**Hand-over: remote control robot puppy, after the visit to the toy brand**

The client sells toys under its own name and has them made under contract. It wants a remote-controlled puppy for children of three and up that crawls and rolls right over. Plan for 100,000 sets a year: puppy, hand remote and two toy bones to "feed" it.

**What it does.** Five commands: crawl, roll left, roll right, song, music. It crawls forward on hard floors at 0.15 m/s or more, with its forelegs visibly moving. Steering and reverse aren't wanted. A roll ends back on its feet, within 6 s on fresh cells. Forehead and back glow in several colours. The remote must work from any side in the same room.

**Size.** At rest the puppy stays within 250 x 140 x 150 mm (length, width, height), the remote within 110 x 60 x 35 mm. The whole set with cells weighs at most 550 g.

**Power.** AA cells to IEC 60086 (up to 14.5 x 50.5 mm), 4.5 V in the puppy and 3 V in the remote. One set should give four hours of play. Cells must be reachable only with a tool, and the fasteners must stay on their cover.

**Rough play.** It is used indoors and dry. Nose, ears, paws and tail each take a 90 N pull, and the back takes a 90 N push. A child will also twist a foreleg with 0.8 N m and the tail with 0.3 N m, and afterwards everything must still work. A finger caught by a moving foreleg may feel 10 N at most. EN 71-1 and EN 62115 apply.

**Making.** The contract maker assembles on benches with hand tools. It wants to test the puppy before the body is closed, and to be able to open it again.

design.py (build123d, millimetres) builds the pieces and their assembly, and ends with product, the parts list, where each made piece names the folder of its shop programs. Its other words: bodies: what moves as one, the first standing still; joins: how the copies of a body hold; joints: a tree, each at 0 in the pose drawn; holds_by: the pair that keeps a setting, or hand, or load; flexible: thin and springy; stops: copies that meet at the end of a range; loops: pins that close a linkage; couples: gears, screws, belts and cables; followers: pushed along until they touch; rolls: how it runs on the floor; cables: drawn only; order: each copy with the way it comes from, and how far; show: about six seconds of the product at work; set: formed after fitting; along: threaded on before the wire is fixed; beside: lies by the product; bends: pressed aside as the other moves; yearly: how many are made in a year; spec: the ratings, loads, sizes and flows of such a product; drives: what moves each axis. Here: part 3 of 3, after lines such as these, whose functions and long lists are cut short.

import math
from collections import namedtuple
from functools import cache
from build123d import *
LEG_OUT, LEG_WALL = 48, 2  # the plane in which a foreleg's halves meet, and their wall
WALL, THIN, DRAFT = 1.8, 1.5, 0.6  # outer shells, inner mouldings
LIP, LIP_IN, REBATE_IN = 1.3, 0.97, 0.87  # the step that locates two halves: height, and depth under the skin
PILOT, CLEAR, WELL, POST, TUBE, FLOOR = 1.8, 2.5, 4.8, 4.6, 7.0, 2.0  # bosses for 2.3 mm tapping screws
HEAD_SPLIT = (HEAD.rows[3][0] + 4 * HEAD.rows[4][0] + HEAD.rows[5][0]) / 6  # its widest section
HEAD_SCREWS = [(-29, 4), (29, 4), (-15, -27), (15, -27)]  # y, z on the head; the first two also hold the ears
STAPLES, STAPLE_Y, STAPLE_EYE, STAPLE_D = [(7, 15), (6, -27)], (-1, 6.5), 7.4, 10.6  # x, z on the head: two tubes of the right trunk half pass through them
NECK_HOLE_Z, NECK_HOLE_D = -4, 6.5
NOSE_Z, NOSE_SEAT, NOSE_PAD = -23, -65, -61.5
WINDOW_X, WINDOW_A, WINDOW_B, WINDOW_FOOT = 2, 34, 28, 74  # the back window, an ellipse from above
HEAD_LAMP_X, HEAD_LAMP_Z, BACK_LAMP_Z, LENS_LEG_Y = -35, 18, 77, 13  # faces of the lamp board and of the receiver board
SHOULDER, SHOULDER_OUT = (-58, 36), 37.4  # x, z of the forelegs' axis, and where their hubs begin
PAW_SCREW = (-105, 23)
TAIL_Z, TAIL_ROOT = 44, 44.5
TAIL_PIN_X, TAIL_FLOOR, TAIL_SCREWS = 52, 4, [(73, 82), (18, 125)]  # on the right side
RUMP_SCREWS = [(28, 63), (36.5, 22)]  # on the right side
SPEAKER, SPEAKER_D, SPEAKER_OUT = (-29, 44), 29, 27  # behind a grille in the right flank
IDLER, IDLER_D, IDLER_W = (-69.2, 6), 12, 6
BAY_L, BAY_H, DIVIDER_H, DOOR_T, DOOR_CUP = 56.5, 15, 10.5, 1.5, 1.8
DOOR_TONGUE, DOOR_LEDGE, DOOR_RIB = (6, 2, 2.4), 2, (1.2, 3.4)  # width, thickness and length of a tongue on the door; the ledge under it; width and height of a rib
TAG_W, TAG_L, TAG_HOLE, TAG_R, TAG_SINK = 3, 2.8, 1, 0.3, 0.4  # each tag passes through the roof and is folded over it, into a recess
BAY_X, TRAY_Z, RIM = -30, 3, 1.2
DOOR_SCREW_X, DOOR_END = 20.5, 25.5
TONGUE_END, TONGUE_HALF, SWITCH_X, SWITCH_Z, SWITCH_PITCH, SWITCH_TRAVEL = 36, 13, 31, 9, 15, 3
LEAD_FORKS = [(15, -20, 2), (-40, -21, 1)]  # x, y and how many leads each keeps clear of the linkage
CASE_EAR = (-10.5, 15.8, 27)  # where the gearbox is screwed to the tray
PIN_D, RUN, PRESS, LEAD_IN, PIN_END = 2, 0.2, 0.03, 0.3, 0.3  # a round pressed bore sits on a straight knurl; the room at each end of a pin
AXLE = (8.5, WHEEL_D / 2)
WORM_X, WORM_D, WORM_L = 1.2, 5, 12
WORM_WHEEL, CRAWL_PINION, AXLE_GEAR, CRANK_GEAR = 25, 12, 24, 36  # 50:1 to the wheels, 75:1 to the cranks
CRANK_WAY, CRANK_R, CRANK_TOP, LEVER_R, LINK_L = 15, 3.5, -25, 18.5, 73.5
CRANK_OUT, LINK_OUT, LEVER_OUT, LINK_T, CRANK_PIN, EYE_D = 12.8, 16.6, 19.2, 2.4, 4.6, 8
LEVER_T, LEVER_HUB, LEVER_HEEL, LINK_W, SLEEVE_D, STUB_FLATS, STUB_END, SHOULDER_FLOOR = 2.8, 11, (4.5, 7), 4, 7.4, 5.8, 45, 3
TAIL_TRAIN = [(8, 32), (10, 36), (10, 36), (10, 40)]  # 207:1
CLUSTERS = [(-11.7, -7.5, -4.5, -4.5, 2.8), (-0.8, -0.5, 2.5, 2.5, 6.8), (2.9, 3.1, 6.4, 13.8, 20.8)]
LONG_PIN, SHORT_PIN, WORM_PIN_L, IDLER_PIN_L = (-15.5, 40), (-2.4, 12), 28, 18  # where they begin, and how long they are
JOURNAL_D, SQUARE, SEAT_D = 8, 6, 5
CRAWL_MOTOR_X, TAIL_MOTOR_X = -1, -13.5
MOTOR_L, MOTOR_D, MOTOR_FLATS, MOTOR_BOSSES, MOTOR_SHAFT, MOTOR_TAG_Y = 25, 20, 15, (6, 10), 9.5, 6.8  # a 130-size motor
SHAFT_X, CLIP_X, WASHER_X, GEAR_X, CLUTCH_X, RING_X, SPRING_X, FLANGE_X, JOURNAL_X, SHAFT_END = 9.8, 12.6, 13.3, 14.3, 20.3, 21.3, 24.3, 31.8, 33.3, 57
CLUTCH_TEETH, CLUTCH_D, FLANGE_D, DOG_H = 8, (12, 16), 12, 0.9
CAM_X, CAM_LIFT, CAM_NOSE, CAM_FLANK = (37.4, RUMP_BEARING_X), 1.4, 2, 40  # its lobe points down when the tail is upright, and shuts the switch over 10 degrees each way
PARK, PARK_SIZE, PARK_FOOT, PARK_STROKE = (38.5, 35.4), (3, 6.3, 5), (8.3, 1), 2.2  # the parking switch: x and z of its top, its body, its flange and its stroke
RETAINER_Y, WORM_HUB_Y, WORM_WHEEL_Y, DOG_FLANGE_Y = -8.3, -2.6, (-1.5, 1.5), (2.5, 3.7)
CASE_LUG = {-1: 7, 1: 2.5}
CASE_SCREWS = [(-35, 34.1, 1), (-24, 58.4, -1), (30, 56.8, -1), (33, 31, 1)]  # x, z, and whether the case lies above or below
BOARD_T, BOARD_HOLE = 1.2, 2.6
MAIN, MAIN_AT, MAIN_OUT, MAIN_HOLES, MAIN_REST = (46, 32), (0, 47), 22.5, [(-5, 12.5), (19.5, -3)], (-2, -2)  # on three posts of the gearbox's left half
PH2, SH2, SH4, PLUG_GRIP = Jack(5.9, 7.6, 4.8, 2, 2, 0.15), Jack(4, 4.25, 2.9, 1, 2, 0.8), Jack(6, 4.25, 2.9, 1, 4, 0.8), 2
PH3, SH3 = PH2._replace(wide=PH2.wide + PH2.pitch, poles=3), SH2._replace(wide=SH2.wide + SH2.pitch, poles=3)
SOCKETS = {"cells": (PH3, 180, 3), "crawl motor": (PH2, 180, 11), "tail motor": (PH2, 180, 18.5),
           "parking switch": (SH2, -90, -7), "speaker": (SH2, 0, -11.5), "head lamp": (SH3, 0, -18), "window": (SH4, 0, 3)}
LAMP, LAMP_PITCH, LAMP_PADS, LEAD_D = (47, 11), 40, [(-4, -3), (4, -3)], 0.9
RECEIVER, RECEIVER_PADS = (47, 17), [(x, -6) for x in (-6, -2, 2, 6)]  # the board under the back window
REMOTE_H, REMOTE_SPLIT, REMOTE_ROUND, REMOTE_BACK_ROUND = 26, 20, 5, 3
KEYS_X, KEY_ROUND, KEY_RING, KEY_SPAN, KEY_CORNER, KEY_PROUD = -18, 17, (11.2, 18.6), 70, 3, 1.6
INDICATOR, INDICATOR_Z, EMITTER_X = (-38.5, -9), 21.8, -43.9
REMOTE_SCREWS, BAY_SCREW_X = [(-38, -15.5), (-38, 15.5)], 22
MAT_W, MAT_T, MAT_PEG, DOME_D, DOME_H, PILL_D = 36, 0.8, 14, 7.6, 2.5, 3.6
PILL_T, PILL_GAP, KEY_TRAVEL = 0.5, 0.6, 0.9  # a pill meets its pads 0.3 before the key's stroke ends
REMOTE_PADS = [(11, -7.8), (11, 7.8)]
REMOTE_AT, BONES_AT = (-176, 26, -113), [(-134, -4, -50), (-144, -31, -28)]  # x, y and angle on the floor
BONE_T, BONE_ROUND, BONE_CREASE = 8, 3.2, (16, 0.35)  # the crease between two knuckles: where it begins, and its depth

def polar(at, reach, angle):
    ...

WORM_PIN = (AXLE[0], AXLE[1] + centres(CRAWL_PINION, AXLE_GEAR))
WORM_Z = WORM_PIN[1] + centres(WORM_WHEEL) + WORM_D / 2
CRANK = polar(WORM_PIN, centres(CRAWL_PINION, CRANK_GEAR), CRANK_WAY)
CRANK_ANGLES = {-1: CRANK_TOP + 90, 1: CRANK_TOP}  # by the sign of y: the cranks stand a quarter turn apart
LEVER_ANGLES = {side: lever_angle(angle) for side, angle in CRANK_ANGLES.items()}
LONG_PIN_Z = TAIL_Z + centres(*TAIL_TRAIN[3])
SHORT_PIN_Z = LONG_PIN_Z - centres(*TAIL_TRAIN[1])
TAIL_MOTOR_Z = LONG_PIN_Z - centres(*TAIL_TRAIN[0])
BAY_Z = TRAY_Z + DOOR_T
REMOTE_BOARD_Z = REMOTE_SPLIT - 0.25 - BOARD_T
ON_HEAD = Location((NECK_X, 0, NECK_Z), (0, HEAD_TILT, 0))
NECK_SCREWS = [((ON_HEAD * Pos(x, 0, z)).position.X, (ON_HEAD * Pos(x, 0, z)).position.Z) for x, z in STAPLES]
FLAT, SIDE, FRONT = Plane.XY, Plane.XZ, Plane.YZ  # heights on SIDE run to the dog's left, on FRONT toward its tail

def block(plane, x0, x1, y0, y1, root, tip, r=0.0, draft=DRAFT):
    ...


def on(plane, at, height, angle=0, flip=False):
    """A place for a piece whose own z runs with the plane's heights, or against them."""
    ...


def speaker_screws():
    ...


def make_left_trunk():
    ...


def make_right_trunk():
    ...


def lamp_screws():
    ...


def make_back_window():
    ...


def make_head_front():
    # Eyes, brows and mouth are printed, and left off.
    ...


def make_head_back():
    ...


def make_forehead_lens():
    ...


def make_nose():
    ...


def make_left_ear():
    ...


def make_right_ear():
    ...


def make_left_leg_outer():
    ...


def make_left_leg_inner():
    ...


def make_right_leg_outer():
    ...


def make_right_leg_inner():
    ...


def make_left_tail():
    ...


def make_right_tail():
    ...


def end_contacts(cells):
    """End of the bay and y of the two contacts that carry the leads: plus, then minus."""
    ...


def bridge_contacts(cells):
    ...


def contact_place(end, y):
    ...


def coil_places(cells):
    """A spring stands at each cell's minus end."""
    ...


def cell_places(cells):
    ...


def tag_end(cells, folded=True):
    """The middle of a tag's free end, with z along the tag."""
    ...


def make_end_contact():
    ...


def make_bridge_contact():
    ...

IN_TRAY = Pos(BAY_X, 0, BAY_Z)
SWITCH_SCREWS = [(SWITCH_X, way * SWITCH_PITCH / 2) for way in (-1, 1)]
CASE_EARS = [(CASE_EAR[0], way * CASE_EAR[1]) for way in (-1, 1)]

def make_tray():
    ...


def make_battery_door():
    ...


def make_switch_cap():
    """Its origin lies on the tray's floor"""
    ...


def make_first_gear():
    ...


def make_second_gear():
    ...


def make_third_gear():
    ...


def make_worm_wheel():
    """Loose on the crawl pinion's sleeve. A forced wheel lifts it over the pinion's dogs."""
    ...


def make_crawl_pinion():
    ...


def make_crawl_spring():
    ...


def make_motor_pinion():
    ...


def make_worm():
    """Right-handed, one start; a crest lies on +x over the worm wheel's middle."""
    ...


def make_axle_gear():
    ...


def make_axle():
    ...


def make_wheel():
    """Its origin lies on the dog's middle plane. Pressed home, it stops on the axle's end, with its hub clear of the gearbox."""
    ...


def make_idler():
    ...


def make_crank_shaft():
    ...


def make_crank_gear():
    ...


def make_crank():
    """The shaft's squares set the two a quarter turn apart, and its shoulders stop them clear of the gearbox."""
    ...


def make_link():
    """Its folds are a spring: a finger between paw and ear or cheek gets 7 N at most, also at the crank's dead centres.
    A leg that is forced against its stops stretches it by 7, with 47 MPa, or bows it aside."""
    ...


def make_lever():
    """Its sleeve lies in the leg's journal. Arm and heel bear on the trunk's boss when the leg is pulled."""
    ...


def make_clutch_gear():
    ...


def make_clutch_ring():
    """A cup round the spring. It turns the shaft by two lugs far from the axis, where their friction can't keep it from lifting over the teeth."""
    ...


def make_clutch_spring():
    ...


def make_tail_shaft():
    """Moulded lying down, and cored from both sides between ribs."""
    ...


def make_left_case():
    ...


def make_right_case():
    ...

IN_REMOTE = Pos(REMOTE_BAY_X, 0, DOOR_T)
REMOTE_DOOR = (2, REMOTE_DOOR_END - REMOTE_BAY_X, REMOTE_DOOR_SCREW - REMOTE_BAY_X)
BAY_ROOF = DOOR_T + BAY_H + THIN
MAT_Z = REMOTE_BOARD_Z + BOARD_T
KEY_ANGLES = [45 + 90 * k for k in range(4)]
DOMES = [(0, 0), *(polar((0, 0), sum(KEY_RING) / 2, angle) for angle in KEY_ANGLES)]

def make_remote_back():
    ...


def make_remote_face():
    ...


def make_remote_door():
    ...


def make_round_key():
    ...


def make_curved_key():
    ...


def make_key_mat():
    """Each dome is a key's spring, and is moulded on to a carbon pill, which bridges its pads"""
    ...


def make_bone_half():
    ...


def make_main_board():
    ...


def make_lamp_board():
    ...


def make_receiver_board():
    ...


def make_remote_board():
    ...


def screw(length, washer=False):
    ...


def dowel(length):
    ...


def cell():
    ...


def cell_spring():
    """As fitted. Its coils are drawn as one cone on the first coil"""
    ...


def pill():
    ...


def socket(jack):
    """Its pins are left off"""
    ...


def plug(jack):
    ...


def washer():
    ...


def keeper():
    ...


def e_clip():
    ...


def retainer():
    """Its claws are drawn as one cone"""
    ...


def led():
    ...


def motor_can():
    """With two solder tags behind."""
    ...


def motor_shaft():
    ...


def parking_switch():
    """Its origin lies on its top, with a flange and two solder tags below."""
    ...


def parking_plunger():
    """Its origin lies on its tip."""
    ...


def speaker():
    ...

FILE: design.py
def switch_body():
    with BuildPart() as frame:
        with BuildSketch():
            RectangleRounded(5.7, 19.5, 1)
            with Locations((0, -SWITCH_PITCH / 2), (0, SWITCH_PITCH / 2)):
                Circle(CLEAR / 2, mode=Mode.SUBTRACT)
        extrude(amount=0.4)
        Box(5.7, 10, 4.6, align=(Align.CENTER, Align.CENTER, Align.MIN))
        with Locations([(0, y, 5.8) for y in (-3, 0, 3)]):
            Box(1.5, 0.4, 2.6)
        Box(3.1, 3.1 + SWITCH_TRAVEL, 4, mode=Mode.SUBTRACT)
    return frame.part


def switch_slider():
    return block(FLAT, -1.5, 1.5, -1.5, 1.5, -3, 1.95, draft=0)


# ================================================================ places
SIDES = (-1, 1)  # left, right
CRANK_PINS = {side: polar(CRANK, CRANK_R, CRANK_ANGLES[side]) for side in SIDES}
LEVER_PINS = {side: polar(SHOULDER, LEVER_R, LEVER_ANGLES[side]) for side in SIDES}
ON_LEG = {-1: Location(), 1: on(SIDE, SHOULDER, 0, LEVER_ANGLES[1]) * on(SIDE, SHOULDER, 0, LEVER_ANGLES[-1]).inverse()}
ON_REMOTE = on(FLAT, REMOTE_AT[:2], 0, REMOTE_AT[2])
BAYS = [(IN_TRAY, 3), (ON_REMOTE * IN_REMOTE, 2)]
DOOR_SCREWS = [place * Pos(x, 0, DOOR_CUP) for (place, _), x in zip(BAYS, (DOOR_SCREW_X - BAY_X, REMOTE_DOOR[2]))]
ON_MAIN, ON_MAT = on(SIDE, MAIN_AT, MAIN_OUT), ON_REMOTE * Pos(KEYS_X, 0, MAT_Z)
ON_LAMP, ON_RECEIVER = ON_HEAD * on(FRONT, (0, HEAD_LAMP_Z), HEAD_LAMP_X + BOARD_T, 180, flip=True), on(FLAT, (WINDOW_X, 0), BACK_LAMP_Z - BOARD_T)
MOTORS = [(CRAWL_MOTOR_X, WORM_Z), (TAIL_MOTOR_X, TAIL_MOTOR_Z)]
PLUNGER_Z = TAIL_Z - FLANGE_D / 2 - CAM_LIFT
SWITCH_ON = (SWITCH_X, -SWITCH_TRAVEL / 2)  # the slider bridges the middle tag and the left one


def outward(side, at, out=0.0, angle=0.0):
    return on(SIDE, at, -side * out, angle, flip=side > 0)


def inward(side, at, out):
    return on(SIDE, at, -side * out, flip=side < 0)


def along(z, x=0.0, angle=90):
    return on(FRONT, (0, z), x, angle)


def jack_place(name):
    """On the main board: the middle of the foot of that socket's mouth."""
    jack, facing, place = SOCKETS[name]
    return Rot(0, 0, facing) * Pos(place, MAIN[facing % 180 == 0] / 2 - jack.inset, BOARD_T)


def jack_places(jack):
    return [ON_MAIN * jack_place(name) for name, (kind, *_) in SOCKETS.items() if kind == jack]


def link_angle(side):
    return math.degrees(math.atan2(LEVER_PINS[side][1] - CRANK_PINS[side][1], LEVER_PINS[side][0] - CRANK_PINS[side][0]))


# ================================================================ words for the product
PINK, DARK_PINK, WHITE = "#f9b9d5 plastic", "#f288b8 plastic", "white plastic"
X, Y, Z, TO_FRONT, TO_LEFT, DOWN = [1, 0, 0], [0, 1, 0], [0, 0, 1], [-1, 0, 0], [0, -1, 0], [0, 0, -1]


def point(place, *at):
    return [round(v, 3) for v in (place * Pos(*at)).position]


def way_of(place, *way):
    return [round(v, 4) for v in (place * Pos(*way)).position - place.position]


def copies(name, last, first=1):
    return [f"{name}-{k}" for k in range(first, last + 1)]


def made(material, finish, *names):
    return {name: {"folder": name.lower().replace(" ", "_"), "material": material, "finish": finish} for name in names}


def hinge(name, at, axis, carrier="trunk", y=0):
    return {"name": name, "type": "hinge", "on": carrier, "moves": name, "at": [at[0], y, at[1]], "axis": axis}


def geared(follows, drive, ratio, *pair):
    return {"follows": follows, "drive": drive, "ratio": ratio, "between": list(pair)}


def put(names, way=None, travel=30):
    return {"put": [names] if isinstance(names, str) else names, **({"from": way, "travel": travel} if way else {})}


def group(name, *steps):
    return {"group": name, "steps": list(steps)}


def load_bay(place, cells, door_name, k):
    """Cells, door and its screw: the door's tongues go in first, and it swings shut about them. The screw picks up its keeper for good."""
    swing = {"at": point(place, -BAY_L / 2 - THIN, 0, -0.1), "axis": way_of(place, 0, 1, 0), "angle": 5}
    return [put([*cells, f"Screw keeper-{k}"], DOWN), {"put": [door_name], "turn": swing, "path": [way_of(place, DOOR_LEDGE + 0.1, 0, 0), [0, 0, -20]]}, put(f"Door screw-{k}", DOWN)]


def plug_in(plugs, jack, way):
    return {"put": plugs, "path": [[(jack.deep - 1) * v for v in way], [0, -20, 0]]}


def lead(colour, *points):
    """One core of 28 AWG through these points."""
    points = [Vector(p) for p in points]
    runs = [(b - a).normalized() for a, b in zip(points, points[1:])]
    ways = [(a + b).normalized() for a, b in zip(runs[:1] + runs, runs + runs[-1:])]
    return {"d": LEAD_D, "finish": f"{colour} plastic", "through": [["trunk", [round(v, 2) for v in p], [round(v, 3) for v in way]] for p, way in zip(points, ways)]}


def plugged(name, pole):
    """The last points of a lead: before its plug, and in it. Poles count in twos from the plug's middle, and pin 1 has the lowest."""
    jack = SOCKETS[name][0]
    return [point(ON_MAIN * jack_place(name), -pole * jack.pitch / 2, PLUG_GRIP + reach, jack.high / 2 + 0.15) for reach in (1.2, -1)]


def tag(place, end, y):
    return point(place * contact_place(end, y) * tag_end(1), 0, 0, -TAG_W / 2)


def harness():
    """The leads of the speaker and of both boards are plugged in from the open left side; the remote's are long enough for its halves to lie side by side."""
    plus, minus = (tag(IN_TRAY, *at) for at in end_contacts(3))
    lugs = SWITCH_Z + 6.5
    (fx, fy, _), (rx, ry, _) = LEAD_FORKS
    under_hub = lambda y: [(3, y, 12), (7, y, 7.4), (fx, y, 7), (20.5, y, 8.5)]
    leads = [lead("red", plus, (-1.2, -17, 22.4), (1.8, -18.5, 20), *under_hub(fy + LEAD_D / 2), (25, -17.5, 14), (29.5, -12.5, lugs), (SWITCH_X, -7, lugs), (SWITCH_X, -3, lugs)),
             lead("red", (SWITCH_X, 0, lugs + 0.5), (SWITCH_X + 0.5, -4, 17.5), (30, -13, 17), (25, -18.7, 14.3), *under_hub(fy - LEAD_D / 2)[::-1],
                  (1.8, -22.5, 20), (-0.5, -24.5, 24), *plugged("cells", 2)),
             lead("black", minus, (-54.5, 15.2, 23.2), (-51, 11, 23.5), (-51, -12, 23), (rx - 8, ry + 1.5, 22), *((rx + dx, ry, 22) for dx in (-3, 0, 3)),
                  (-16, -22.5, 22), (-8, -25, 23.3), *plugged("cells", -2))]
    for pole, colour in ((-1, "black"), (1, "red")):
        x, z = CRAWL_MOTOR_X - MOTOR_L - 2.6, WORM_Z
        leads.append(lead(colour, (x, pole * MOTOR_TAG_Y, z), (x - 2.6 - pole / 2, pole * 5.8 - 3, z - 3.2), (x - 1.5 - pole, -15, 24.5 - pole * 0.6),
                          (-24 + pole, -21, 24 - pole * 0.6), (-15 + pole, -25, 24.4 - pole * 0.6), *plugged("crawl motor", pole)))
        x, z = TAIL_MOTOR_X - MOTOR_L - 2.6, TAIL_MOTOR_Z
        leads.append(lead(colour, (x, pole * MOTOR_TAG_Y, z), (x - 3.5, pole * 5.5 - 1, z - 3), (x - 3.5 + pole * 0.6, pole - 7, 40), (x - 2 + pole, -11, 29),
                          (-37 + pole, -17, 25), (-30, -24 + pole * 0.6, 24.5), (-22.5 + pole, -26.3, 24.3 - pole * 0.6), *plugged("tail motor", pole)))
        leads.append(lead(colour, (SPEAKER[0] + pole * 2, SPEAKER_OUT, SPEAKER[1] + 10), (SPEAKER[0] + pole * 1.5, 22.5, 57), (-26 + pole / 2, 12, 64),
                          (-23 + pole / 2, -6, 67), (-14 + pole / 2, -20, 69.5), *plugged("speaker", pole)))
        x, z = PARK[0], PARK[1] - PARK_SIZE[2] - 2.4
        leads.append(lead(colour, (x, pole * 1.6, z), (x + pole * 0.3, pole * 1.4 - 1.1, z - 1.8), (x + pole * 0.6, pole - 5.5, z - 2.4), (x - 1 + pole / 2, -11, z + 1),
                          (35.5 + pole / 2, -18, 37), (31 + pole / 2, -24, 50 + pole / 2), *plugged("parking switch", pole)))
        neck = [point(ON_HEAD, x, sum(STAPLE_Y) / 2 + pole * 0.6, NECK_HOLE_Z) for x in (-8, 4)]
        leads.append(lead(colour, point(ON_LAMP, *LAMP_PADS[pole > 0], 0), point(ON_HEAD, -28, pole * 3, 13), *neck, (-48, -4 + pole * 0.6, 53),
                          (-41 + pole / 2, -9, 62), (-30 + pole / 2, -15, 68), (-20 - pole / 2, -21.5, 69), *plugged("head lamp", 2 * pole)))
    for pole, colour, (x, y) in zip((-3, -1, 1, 3), ("black", "yellow", "blue", "red"), RECEIVER_PADS[::-1]):
        leads.append(lead(colour, point(ON_RECEIVER, x, y, 0), (WINDOW_X + x, y - 2.5, 72), (WINDOW_X + x * 0.8, -14, 71),
                          (3 - pole * 0.8, -19, 75), (3 - pole * 0.6, -24, 73), *plugged("window", pole)))
    for colour, at, (x, y) in zip(("red", "black"), end_contacts(2), REMOTE_PADS):
        loop = [(30.5, 1.25, 20.3), (34.5, 1.6, 18), (36, 1.6, 12), (40, 1.1, 8.5), (43.5, 0.7, 13), (41.5, 0.6, 19.5), (35, 0.6, 22.5), (17, 0.9, 22.3)]
        leads.append(lead(colour, tag(BAYS[1][0], *at), *(point(ON_REMOTE, along, y * out, z) for along, out, z in loop), point(ON_REMOTE, x, y, MAT_Z)))
    return leads


if __name__ == "__main__":
    end_contact, bridge_contact, wheel, crank, link, lever = make_end_contact(), make_bridge_contact(), make_wheel(), make_crank(), make_link(), make_lever()
    curved_key, bone_half = make_curved_key(), make_bone_half()
    assembly = Compound(children=[
        Location() * make_left_trunk(),  # Left trunk-1
        Location() * make_right_trunk(),  # Right trunk-1
        *[outward(1, at, LIP + FLOOR) * screw(8) for at in NECK_SCREWS + RUMP_SCREWS],  # Trunk screw
        Location() * make_back_window(),  # Back window-1
        ON_HEAD * make_head_front(),  # Head front-1
        ON_HEAD * make_head_back(),  # Head back-1
        ON_HEAD * make_forehead_lens(),  # Forehead lens-1
        ON_HEAD * make_nose(),  # Nose-1
        ON_HEAD * on(FRONT, (0, NOSE_Z), NOSE_PAD) * screw(10),  # Nose screw-1
        ON_HEAD * make_left_ear(),  # Left ear-1
        ON_HEAD * make_right_ear(),  # Right ear-1
        *[ON_HEAD * on(FRONT, at, HEAD_SPLIT + LIP + FLOOR) * screw(10) for at in HEAD_SCREWS],  # Head screw
        ON_LAMP * make_lamp_board(),  # Lamp board-1
        ON_RECEIVER * make_receiver_board(),  # Receiver board-1
        *[place * on(FLAT, (x, 0), 0, flip=True) * screw(6) for place in (ON_LAMP, ON_RECEIVER) for x in lamp_screws()],  # Lamp screw
        ON_MAIN * make_main_board(),  # Main board-1
        *[ON_MAIN * Pos(*at, BOARD_T) * screw(6) for at in MAIN_HOLES],  # Board screw
        ON_MAIN * jack_place("cells") * socket(PH3),  # Supply socket-1
        ON_MAIN * jack_place("cells") * plug(PH3),  # Supply plug-1
        *[place * socket(PH2) for place in jack_places(PH2)],  # Power socket
        *[place * plug(PH2) for place in jack_places(PH2)],  # Power plug
        *[place * socket(SH2) for place in jack_places(SH2)],  # Signal socket
        *[place * plug(SH2) for place in jack_places(SH2)],  # Signal plug
        ON_MAIN * jack_place("head lamp") * socket(SH3),  # Head socket-1
        ON_MAIN * jack_place("head lamp") * plug(SH3),  # Head plug-1
        ON_MAIN * jack_place("window") * socket(SH4),  # Window socket-1
        ON_MAIN * jack_place("window") * plug(SH4),  # Window plug-1
        outward(1, SPEAKER, SPEAKER_OUT) * speaker(),  # Speaker-1
        *[inward(1, at, SPEAKER_OUT) * screw(5, True) for at in speaker_screws()],  # Speaker screw
        Location() * make_tray(),  # Tray-1
        IN_TRAY * make_battery_door(),  # Battery door-1
        *[place * on(FLAT, (0, 0), -1.3, flip=True) * screw(7) for place in DOOR_SCREWS],  # Door screw
        *[place * keeper() for place in DOOR_SCREWS],  # Screw keeper
        *[place * contact_place(*at) * end_contact for place, cells in BAYS for at in end_contacts(cells)],  # End contact
        *[place * contact_place(*at) * bridge_contact for place, cells in BAYS for at in bridge_contacts(cells)],  # Bridge contact
        *[place * standing * cell_spring() for place, cells in BAYS for standing in coil_places(cells)],  # Cell spring
        *[place * lying * cell() for place, cells in BAYS for lying in cell_places(cells)],  # Cell
        Pos(SWITCH_X, 0, SWITCH_Z) * switch_body(),  # Power switch-1
        Pos(*SWITCH_ON, SWITCH_Z) * switch_slider(),  # Switch slider-1
        Pos(*SWITCH_ON, BAY_Z) * make_switch_cap(),  # Switch cap-1
        *[Pos(*at, SWITCH_Z + 0.4) * screw(5) for at in SWITCH_SCREWS],  # Switch screw
        Location() * make_left_case(),  # Left case-1
        Location() * make_right_case(),  # Right case-1
        *[outward(1, at[:2], CASE_LUG[1]) * screw(8) for at in CASE_SCREWS],  # Case screw
        *[Pos(*at, CASE_EAR[2] + 2.06) * screw(8) for at in CASE_EARS],  # Chassis screw
        *[along(z, x, 0) * motor_can() for x, z in MOTORS],  # Motor
        *[along(z, x, 0) * motor_shaft() for x, z in MOTORS],  # Motor shaft
        along(WORM_Z, WORM_X, -90) * make_worm(),  # Worm-1
        outward(1, WORM_PIN, 0, 90) * make_worm_wheel(),  # Worm wheel-1
        outward(1, WORM_PIN, 0, 90) * make_crawl_pinion(),  # Crawl pinion-1
        outward(1, WORM_PIN, RETAINER_Y) * make_crawl_spring(),  # Crawl spring-1
        outward(1, WORM_PIN, RETAINER_Y) * retainer(),  # Spring retainer-1
        outward(1, WORM_PIN, -WORM_PIN_L / 2) * dowel(WORM_PIN_L),  # Worm wheel pin-1
        outward(1, AXLE) * make_axle(),  # Axle-1
        outward(1, AXLE, 0, 90) * make_axle_gear(),  # Axle gear-1
        *[outward(side, AXLE) * wheel for side in SIDES],  # Wheel
        outward(1, IDLER) * make_idler(),  # Idler-1
        outward(1, IDLER, -IDLER_PIN_L / 2) * dowel(IDLER_PIN_L),  # Idler pin-1
        outward(1, CRANK, 0, CRANK_TOP) * make_crank_shaft(),  # Crank shaft-1
        outward(1, CRANK, 0, CRANK_TOP) * make_crank_gear(),  # Crank gear-1
        *[outward(side, CRANK, 0, CRANK_ANGLES[side]) * crank for side in SIDES],  # Crank
        *[outward(side, CRANK_PINS[side], LEVER_OUT) * screw(5, True) for side in SIDES],  # Crank screw
        *[outward(side, CRANK_PINS[side], 0, link_angle(side)) * link for side in SIDES],  # Link
        *[outward(side, SHOULDER, 0, LEVER_ANGLES[side]) * lever for side in SIDES],  # Lever
        *[inward(side, LEVER_PINS[side], LINK_OUT - 0.2) * screw(5, True) for side in SIDES],  # Lever screw
        ON_LEG[-1] * make_left_leg_inner(),  # Left leg inner-1
        ON_LEG[-1] * make_left_leg_outer(),  # Left leg outer-1
        ON_LEG[1] * make_right_leg_inner(),  # Right leg inner-1
        ON_LEG[1] * make_right_leg_outer(),  # Right leg outer-1

        *[ON_LEG[side] * inward(side, PAW_SCREW, LEG_OUT - LIP - FLOOR) * screw(8) for side in SIDES],  # Paw screw
        *[outward(side, SHOULDER, LEG_OUT - LIP + SHOULDER_FLOOR) * screw(12) for side in SIDES],  # Shoulder screw
        along(TAIL_MOTOR_Z) * make_motor_pinion(),  # Motor pinion-1
        along(LONG_PIN_Z) * make_first_gear(),  # First gear-1
        along(SHORT_PIN_Z) * make_second_gear(),  # Second gear-1
        along(LONG_PIN_Z) * make_third_gear(),  # Third gear-1
        along(LONG_PIN_Z, LONG_PIN[0]) * dowel(LONG_PIN[1]),  # Long pin-1
        along(SHORT_PIN_Z, SHORT_PIN[0]) * dowel(SHORT_PIN[1]),  # Short pin-1
        along(TAIL_Z) * make_tail_shaft(),  # Tail shaft-1
        along(TAIL_Z) * make_clutch_gear(),  # Clutch gear-1
        along(TAIL_Z) * make_clutch_ring(),  # Clutch ring-1
        along(TAIL_Z, SPRING_X) * make_clutch_spring(),  # Clutch spring-1
        along(TAIL_Z, WASHER_X) * washer(),  # Clutch washer-1
        along(TAIL_Z, CLIP_X, 0) * e_clip(),  # Clutch clip-1
        Pos(PARK[0], 0, PARK[1]) * parking_switch(),  # Parking switch-1
        Pos(PARK[0], 0, PLUNGER_Z) * parking_plunger(),  # Parking plunger-1
        Location() * make_left_tail(),  # Left tail-1
        Location() * make_right_tail(),  # Right tail-1
        outward(1, (TAIL_PIN_X, TAIL_Z), SQUARE / 2 + TAIL_FLOOR) * screw(16),  # Tail root screw-1
        *[outward(1, at, LIP + THIN) * screw(8) for at in TAIL_SCREWS],  # Tail screw
        ON_REMOTE * make_remote_back(),  # Remote back-1
        ON_REMOTE * make_remote_face(),  # Remote face-1
        ON_REMOTE * IN_REMOTE * make_remote_door(),  # Remote door-1
        *[ON_REMOTE * on(FLAT, at, z, flip=True) * screw(8) for at, z in (*((at, REMOTE_BOARD_Z - FLOOR) for at in REMOTE_SCREWS), ((BAY_SCREW_X, 0), BAY_ROOF - THIN))],  # Remote screw
        ON_REMOTE * Pos(0, 0, REMOTE_BOARD_Z) * make_remote_board(),  # Remote board-1
        ON_REMOTE * on(FRONT, (0, REMOTE_SPLIT), EMITTER_X, flip=True) * led(),  # Infrared LED-1
        ON_REMOTE * on(FLAT, INDICATOR, INDICATOR_Z, 90) * led(),  # Indicator LED-1
        ON_MAT * make_key_mat(),  # Key mat-1
        *[ON_MAT * Pos(*at) * pill() for at in DOMES],  # Carbon pill
        ON_REMOTE * Pos(KEYS_X, 0) * make_round_key(),  # Round key-1
        *[ON_REMOTE * on(FLAT, (KEYS_X, 0), 0, angle - KEY_ANGLES[0]) * curved_key for angle in KEY_ANGLES],  # Curved key
        *[on(FLAT, (x, y), BONE_T / 2, angle) * Rot(0, turn, 0) * bone_half for x, y, angle in BONES_AT for turn in (0, 180)],  # Bone half
    ])

KEYS = dict(zip(("crawl key", "music key", "right roll key", "left roll key", "song key"), ("Round key-1", *copies("Curved key", 4))))
LEGS = {-1: ("left", "Left", 1), 1: ("right", "Right", 2)}
WASHER_SCREW = {"bought": "washer-head tapping screw 2.3 x 5", "material": "steel", "finish": "zinc steel", "grams": 0.4,
                "threads": [{"male": True, "d": 2.3, "pitch": -1.0, "from": [0, 0, 0], "to": [0, 0, -5]}]}
MOTOR, SWITCH = "130-size DC motor 4.5 V 1.5 W, 7000 rpm, 7 mN m at stall, knurled shaft", "slide switch 6 V 1.5 A with detent, holes 15 apart"
DETECTOR = f"plunger detector switch 12 V 0.1 A, closes after 0.5 of its {PARK_STROKE} mm stroke"
JACKS = {"Supply": ("JST PH 3-pole 2 A", 1), "Power": ("JST PH 2-pole 2 A", 2), "Signal": ("JST SH 2-pole 1 A", 2), "Head": ("JST SH 3-pole 1 A", 1), "Window": ("JST SH 4-pole 1 A", 1)}
SPRUNG = dict(zip(copies("Cell spring", 5), ("Bridge contact-1", "Bridge contact-2", "End contact-2", "Bridge contact-3", "End contact-4")))
HEAD_AXIS = way_of(ON_HEAD, 1, 0, 0)

product = {
    "name": "Remote-controlled crawling and roll-over puppy",
    "yearly": 100000,
    "pieces": {
        **made("ABS", PINK, "Left trunk", "Right trunk", "Head front", "Head back", "Left ear", "Right ear", "Left leg inner", "Left leg outer", "Right leg inner",
               "Right leg outer", "Left tail", "Right tail", "Tray", "Battery door", "Switch cap", "Wheel", "Remote back", "Remote face", "Remote door", "Bone half"),
        **made("ABS", DARK_PINK, "Round key", "Curved key"),
        **made("ABS", "black plastic", "Nose"),
        **made("ABS", WHITE, "Left case", "Right case"),
        **made("PC", "purple clear", "Back window", "Forehead lens"),
        **made("acetal (POM)", WHITE, "Motor pinion", "First gear", "Third gear", "Clutch ring", "Worm", "Crawl pinion", "Link", "Idler"),
        **made("PA6", WHITE, "Second gear", "Clutch gear", "Worm wheel", "Axle gear", "Crank gear", "Tail shaft", "Crank", "Lever"),
        **made("silicone", "light grey plastic", "Key mat"),
        **made("cold-heading steel C10C", "nickel", "Axle", "Crank shaft"),
        **made("spring steel", "steel", "Clutch spring", "Crawl spring"),
        **{name: {**piece, "set": True} for name, piece in made("steel DC01", "nickel", "End contact", "Bridge contact").items()},
        **made("FR4", "green", "Main board", "Lamp board", "Receiver board", "Remote board"),
        **{f"{name} screw": {"bought": f"TAPPING 2.3x{length}"} for length, names in (
            (5, ["Switch"]), (6, ["Lamp", "Board"]), (7, ["Door"]), (8, ["Trunk", "Tail", "Case", "Chassis", "Paw", "Remote"]),
            (10, ["Head", "Nose"]), (12, ["Shoulder"]), (16, ["Tail root"])) for name in names},
        **{f"{name} screw": WASHER_SCREW for name in ("Crank", "Lever", "Speaker")},
        **{f"{name} pin": {"bought": f"ISO2338 {PIN_D}x{length}"} for name, length in (("Long", LONG_PIN[1]), ("Short", SHORT_PIN[1]), ("Worm wheel", WORM_PIN_L), ("Idler", IDLER_PIN_L))},
        **{f"{name} {half}": {"bought": f"{kind} {half}", "material": "PA6", "finish": WHITE, "grams": 0.15} for name, (kind, _) in JACKS.items() for half in ("socket", "plug")},
        "Cell spring": {"bought": "conical battery spring for an AA cell, nickel-plated wire 0.6, 9 to 5 across, free length 8",
                        "material": "spring steel", "finish": "nickel", "grams": 0.25, "flexible": True},
        "Carbon pill": {"bought": f"conductive carbon pill {PILL_D} x {PILL_T} for key mats, under 100 ohm", "material": "silicone", "finish": "black rubber", "grams": 0.01},
        "Screw keeper": {"bought": "nylon retaining washer for a 2.3 screw, 5 x 0.4", "material": "PA6", "finish": WHITE, "grams": 0.01},
        "Spring retainer": {"bought": "push-on clip for a 4 mm shaft, 11.5 x 1.3", "material": "spring steel", "finish": "blackened steel", "grams": 0.15, "flexible": True},
        "Clutch washer": {"bought": "ISO7089 M5"},
        "Clutch clip": {"bought": "DIN6799 4", "flexible": True},
        "Cell": {"bought": "CELL AA", "grams": 23, "finish": "red paint"},
        "Infrared LED": {"bought": "LED 3", "finish": "clear"},
        "Indicator LED": {"bought": "LED 3", "finish": "red plastic"},
        "Motor": {"bought": MOTOR, "material": "steel", "finish": "zinc steel", "grams": 16},
        "Motor shaft": {"bought": MOTOR, "material": "steel", "finish": "steel", "grams": 0.8},
        "Speaker": {"bought": "film-cone speaker 29 mm 8 ohm 0.5 W", "material": "steel", "finish": "black plastic", "grams": 5},
        "Power switch": {"bought": SWITCH, "material": "steel", "finish": "zinc steel", "grams": 1},
        "Switch slider": {"bought": SWITCH, "material": "PA6", "finish": "black plastic", "grams": 0.1},
        "Parking switch": {"bought": DETECTOR, "material": "PA6", "finish": "black plastic", "grams": 0.2},
        "Parking plunger": {"bought": DETECTOR, "material": "acetal (POM)", "finish": WHITE, "grams": 0.02},
    },
    # Each clutch is one body, as it turns until it slips
    "bodies": {
        "trunk": ["Left trunk-1"],
        "tail": ["Left tail-1", "Right tail-1", "Tail root screw-1", *copies("Tail screw", 2), "Tail shaft-1", *(f"Clutch {name}-1" for name in ("gear", "ring", "spring", "washer", "clip"))],
        "third gear": ["Third gear-1"], "second gear": ["Second gear-1"], "first gear": ["First gear-1"], "tail motor": ["Motor shaft-2", "Motor pinion-1"],
        "axle": ["Axle-1", "Axle gear-1", *copies("Wheel", 2)], "worm wheel": ["Worm wheel-1", "Crawl pinion-1", "Crawl spring-1", "Spring retainer-1"],
        "crawl motor": ["Motor shaft-1", "Worm-1"], "idler": ["Idler-1"], "parking switch": ["Parking plunger-1"],
        "crank": ["Crank shaft-1", "Crank gear-1", *copies("Crank", 2), *copies("Crank screw", 2)],
        **{f"{name} link": [f"Link-{k}"] for name, _, k in LEGS.values()},
        **{f"{name} leg": [f"{title} leg inner-1", f"{title} leg outer-1", *(f"{piece}-{k}" for piece in ("Lever", "Lever screw", "Paw screw", "Shoulder screw"))] for name, title, k in LEGS.values()},
        "switch": ["Switch slider-1", "Switch cap-1"],
        **{name: [copy] for name, copy in KEYS.items()},
    },
    "joins": [["Worm-1", "Motor shaft-1", "press"], ["Motor pinion-1", "Motor shaft-2", "press"], *([copy, "Axle-1", "press"] for copy in ("Axle gear-1", *copies("Wheel", 2))),
              *([copy, "Crank shaft-1", "press"] for copy in ("Crank gear-1", *copies("Crank", 2))), ["Clutch clip-1", "Tail shaft-1", "snap"], ["Spring retainer-1", "Crawl pinion-1", "clamp"],
              *([copy, "Remote board-1", "solder"] for copy in ("Infrared LED-1", "Indicator LED-1")), ["Bone half-1", "Bone half-2", "glue"], ["Bone half-3", "Bone half-4", "glue"],
              *([spring, plate, "snap"] for spring, plate in SPRUNG.items()), *(["Key mat-1", copy, "overmould"] for copy in copies("Carbon pill", len(DOMES))),
              *([copy, "Main board-1", "solder"] for name, (_, count) in JACKS.items() for copy in copies(f"{name} socket", count)),
              *([f"{name} plug-{k}", f"{name} socket-{k}", "press"] for name, (_, count) in JACKS.items() for k in range(1, count + 1))],
    "joints": [
        hinge("tail", (TAIL_ROOT, TAIL_Z), X), hinge("third gear", (CLUSTERS[2][1], LONG_PIN_Z), X), hinge("second gear", (CLUSTERS[1][1], SHORT_PIN_Z), X),
        hinge("first gear", (CLUSTERS[0][1], LONG_PIN_Z), X), hinge("tail motor", MOTORS[1], X),
        hinge("axle", AXLE, TO_LEFT), hinge("worm wheel", WORM_PIN, TO_LEFT), hinge("crawl motor", MOTORS[0], X), hinge("idler", IDLER, TO_LEFT), hinge("crank", CRANK, TO_LEFT),
        *(hinge(f"{name} link", CRANK_PINS[side], TO_LEFT, "crank", side * (LINK_OUT + LINK_T / 2)) for side, (name, *_) in LEGS.items()),
        *(hinge(f"{name} leg", SHOULDER, TO_LEFT, y=side * SHOULDER_OUT) for side, (name, *_) in LEGS.items()),
        {"name": "switch", "type": "slide", "on": "trunk", "moves": "switch", "at": [*SWITCH_ON, SWITCH_Z], "axis": Y, "range": [0, SWITCH_TRAVEL], "holds_by": ["Power switch-1", "Switch slider-1"]},
        {"name": "parking switch", "type": "slide", "on": "trunk", "moves": "parking switch", "at": [PARK[0], 0, PLUNGER_Z], "axis": Z, "range": [PARK[1] - PLUNGER_Z, PARK[1] + PARK_STROKE - PLUNGER_Z]},
        # A dome doesn't hold its key where it is set, but springs it back
        *({"name": name, "type": "slide", "on": "trunk", "moves": name, "at": point(ON_REMOTE, KEYS_X + x, y, REMOTE_H), "axis": DOWN, "range": [0, KEY_TRAVEL], "holds_by": ["Key mat-1", copy]}
          for (name, copy), (x, y) in zip(KEYS.items(), DOMES)),
    ],
    "stops": [{"joint": "switch", "at": at, "between": ["Switch slider-1", "Power switch-1"]} for at in (0, SWITCH_TRAVEL)]
    + [{"joint": name, "at": KEY_TRAVEL, "between": [copy, "Key mat-1"]} for name, copy in KEYS.items()],
    "followers": [{"joint": "parking switch", "between": ["Parking plunger-1", "Tail shaft-1"], "toward": 1}],
    "bends": [["Key mat-1", copy] for copy in KEYS.values()],
    "loops": [{"between": [f"{name} link", f"{name} leg"], "at": [LEVER_PINS[side][0], side * (LINK_OUT + LINK_T / 2), LEVER_PINS[side][1]], "axis": TO_LEFT} for side, (name, *_) in LEGS.items()],
    "couples": [
        *(geared(follows, drive, -wheel / pinion, *pair) for (follows, drive, *pair), (pinion, wheel) in zip((
            ("third gear", "tail", "Third gear-1", "Clutch gear-1"), ("second gear", "third gear", "Second gear-1", "Third gear-1"),
            ("first gear", "second gear", "First gear-1", "Second gear-1"), ("tail motor", "first gear", "Motor pinion-1", "First gear-1")), TAIL_TRAIN[::-1])),
        geared("worm wheel", "axle", -AXLE_GEAR / CRAWL_PINION, "Crawl pinion-1", "Axle gear-1"),
        geared("crawl motor", "worm wheel", WORM_WHEEL, "Worm-1", "Worm wheel-1"),
        geared("crank", "worm wheel", -CRAWL_PINION / CRANK_GEAR, "Crank gear-1", "Crawl pinion-1"),
    ],
    # At 7000 rpm a motor gives 1.5 mN m; the spur train passes 65% of it, the worm train 40%. The clutches limit both peaks. A roll takes up to 0.15 N m.
    "drives": [{"joint": "tail", "by": ["Motor-2", "Motor shaft-2"], "rated": 0.2, "peak": 0.3, "speed": 203},
               {"joint": "axle", "by": ["Motor-1", "Motor shaft-1"], "rated": 0.03, "peak": 0.06, "speed": 840}],
    "rolls": {"along": TO_FRONT, "wheels": [["axle", "Wheel-1"], ["idler", "Idler-1"]], "driven_by": "axle"},
    # Dog: 4.5 V, 1.5 A at most, from three AA cells through the belly switch, which is its only stop, to socket J1, to Q8, which blocks reversed cells, and to a 1.1 A resettable fuse.
    #   Tail motor: fuse F3, bridge Q1 to Q4, socket J3. Crawl motor: fuse F2, Q5 with a diode, socket J2. They work in turn: 0.3 to 0.5 A running, 0.7 A when a clutch slips.
    #   A stalled motor draws 1.1 A. F2 and F3 hold 0.5 A and trip at 1 A, and U1 ends a crawl after 10 s and a roll after 6 s.
    #   Parking switch: an input of U1, socket J7. To roll, U1 times the tail from the switch's opening to its closing, and runs on for a third of that time, to about 470 degrees
    #   on fresh or used cells; the dog falls on to its wheels from 430 to 560. The tail then backs, and the bridge brakes it when the switch closes, 10 degrees before upright.
    #   Speaker, 0.2 A: Q6, socket J4. Head and back lamps, 30 mA each: Q7, sockets J5 and J6. No brakes or encoders.
    #   The infrared receiver stands under the crown of the back window, on the back lamps' board: an input of U1, socket J6.
    # Remote: 3 V, 60 mA, from two AA cells through Q2, which blocks reversed cells, and a 0.2 A resettable fuse on its board, which carries the key pads, the emitter and the indicator.
    "cables": harness(),
    "order": [
        group("crawl motor", put(["Motor-1", "Motor shaft-1"]), put("Worm-1", X)),
        group("tail motor", put(["Motor-2", "Motor shaft-2"]), put("Motor pinion-1", X)),
        group("axle", put("Axle-1"), put("Axle gear-1", Y, 40)),
        group("crank shaft", put("Crank shaft-1"), put("Crank gear-1", Y, 30)),
        group("crawl clutch", put("Crawl pinion-1"), *(put(copy, TO_LEFT) for copy in ("Worm wheel-1", "Crawl spring-1", "Spring retainer-1"))),
        group("short shaft", put("Short pin-1"), put("Second gear-1", X)),
        group("long shaft", put("Long pin-1"), put("First gear-1", TO_FRONT), put("Third gear-1", X)),
        group("clutch", put("Tail shaft-1"), *(put(f"Clutch {name}-1", TO_FRONT) for name in ("spring", "ring", "gear", "washer")), put("Clutch clip-1", TO_LEFT, 15)),
        # The left case lies on its back and takes one shaft after another; each gear rolls into mesh as it is lowered. Gears, journals and both clutches get silicone grease.
        group("gearbox", put("Left case-1"), put("Worm wheel pin-1", Y), put("@crawl clutch", Y), put("@axle", Y, 50),
              *(put(f"@{name}", Y) for name in ("crawl motor", "clutch", "long shaft", "short shaft", "tail motor")),
              put(["Parking switch-1", "Parking plunger-1"], Y), put("@crank shaft", Y, 50), put("Right case-1", Y, 40), put(copies("Case screw", 4), Y)),
        *(group(f"{name} link", put(f"Lever-{k}"), put(f"Link-{k}", [0, -side, 0]), put(f"Lever screw-{k}", [0, -side, 0])) for side, (name, _, k) in LEGS.items()),
        *(group(plate, put(plate), put(spring, way_of(place * standing, 0, 0, 1), 10))
          for (spring, plate), (place, standing) in zip(SPRUNG.items(), ((place, standing) for place, cells in BAYS for standing in coil_places(cells)))),
        group("main board", put("Main board-1"), put([copy for name, (_, count) in JACKS.items() for copy in copies(f"{name} socket", count)], TO_LEFT, 10)),
        # The contacts' tags are folded over the roof before anything is laid on it. The wheels come last: the left one stands in the way of the cells' plug.
        group("chassis", put("Tray-1"), *(put(name, DOWN) for name in ("End contact-1", "@End contact-2", "@Bridge contact-1", "@Bridge contact-2")),
              put("Switch cap-1", Z), put(["Power switch-1", "Switch slider-1"], Z), put(copies("Switch screw", 2), Z), put("@gearbox", Z, 40), put(copies("Chassis screw", 2), Z, 50),
              *(put(copy, [0, side, 0]) for side, (name, _, k) in LEGS.items() for copy in (f"Crank-{k}", f"@{name} link", f"Crank screw-{k}")),
              put("@main board", TO_LEFT), put(copies("Board screw", 2), TO_LEFT), plug_in(["Supply plug-1", *copies("Power plug", 2)], PH2, DOWN), plug_in(["Signal plug-1"], SH2, X),
              *(put(f"Wheel-{k}", [0, side, 0]) for side, (*_, k) in LEGS.items())),
        group("head", put("Head front-1"), put("Nose-1", [-v for v in HEAD_AXIS]), *(put(names, HEAD_AXIS, 60) for names in ("Nose screw-1", "Forehead lens-1", "Lamp board-1", copies("Lamp screw", 2), "Head back-1")),
              put("Left ear-1", TO_LEFT), put("Right ear-1", Y), put(copies("Head screw", 4), HEAD_AXIS, 50)),
        group("window", put("Back window-1"), put("Receiver board-1", DOWN), put(copies("Lamp screw", 4, 3), DOWN)),
        *(group(f"{name} leg", put(f"{title} leg outer-1"), put(f"{title} leg inner-1", [0, -side, 0]), put(f"Paw screw-{k}", [0, -side, 0])) for side, (name, title, k) in LEGS.items()),
        # The dog is built in its right half. The left half carries nothing, and finds the right by its posts.
        put("Right trunk-1"), put("Speaker-1", TO_LEFT, 50), put(copies("Speaker screw", 2), TO_LEFT, 50), put("@chassis", TO_LEFT, 70), put("Idler pin-1", TO_LEFT), put("Idler-1", TO_LEFT),
        {"put": ["@head"], "path": [[0, -10, 0], [-60 * v for v in HEAD_AXIS]]}, put("@window", TO_LEFT, 50), plug_in(["Signal plug-2", "Head plug-1"], SH2, Z), plug_in(["Window plug-1"], SH4, Z),
        put("Left trunk-1", TO_LEFT, 70), put(copies("Trunk screw", 4), Y, 60),
        *(put(copy, [0, side, 0]) for side, (name, _, k) in LEGS.items() for copy in (f"@{name} leg", f"Shoulder screw-{k}")),
        put("Left tail-1", TO_LEFT), put("Right tail-1", Y), put(["Tail root screw-1", *copies("Tail screw", 2)], Y),
        *load_bay(IN_TRAY, copies("Cell", 3), "Battery door-1", 1),
        group("key mat", put("Key mat-1"), put(copies("Carbon pill", len(DOMES)), DOWN, 10)),
        group("remote board", put("Remote board-1"), put(["Infrared LED-1", "Indicator LED-1"], Z), put("@key mat", Z)),
        group("remote back", put("Remote back-1"), *(put(name, DOWN) for name in ("End contact-3", "@End contact-4", "@Bridge contact-3"))),
        group("remote", put("Remote face-1"), put(list(KEYS.values()), DOWN), put("@remote board", DOWN), put("@remote back", DOWN), put(copies("Remote screw", 3), DOWN),
              *load_bay(BAYS[1][0], copies("Cell", 5, 4), "Remote door-1", 2)),
        put("@remote", Z, 40),
        *(step for k in (1, 2) for step in (group(f"bone {k}", put(f"Bone half-{2 * k}"), put(f"Bone half-{2 * k - 1}", Z)), put(f"@bone {k}", TO_LEFT if k == 2 else DOWN, 10))),
    ],
    "show": [{"move": {"crawl key": KEY_TRAVEL}, "seconds": 0.2}, {"light": True, "move": {"crawl key": 0}, "seconds": 0.3}, {"move": {"axle": 1620}, "seconds": 2.2, "steady": True},
             {"move": {"tail": 100}, "seconds": 0.9}, {"move": {"tail": -100}, "seconds": 1.6}, {"move": {"tail": 0}, "seconds": 0.9}],
    "beside": ["Remote back-1", *copies("Bone half", 4)],
    "spec": {"size": [None, None, 130], "grams": 430, "volts": 4.5, "watts": 3, "run_hours": 4,
             "loads": [{"joint": "tail", "newton_metres": 0.3}, {"on": "Nose-1", "newtons": 90, "way": [-v for v in HEAD_AXIS]}, {"on": "Left ear-1", "newtons": 90, "way": TO_LEFT},
                       {"on": "Left leg outer-1", "newtons": 90, "way": TO_LEFT, "at": [PAW_SCREW[0], -LEG_OUT, PAW_SCREW[1]]}, {"on": "Left tail-1", "newtons": 90, "way": X, "at": [TAIL_SCREWS[0][0], 0, TAIL_SCREWS[0][1]]},
                       {"on": "Back window-1", "newtons": 90, "way": DOWN}, {"joint": "left leg", "newton_metres": 0.8}]},
}
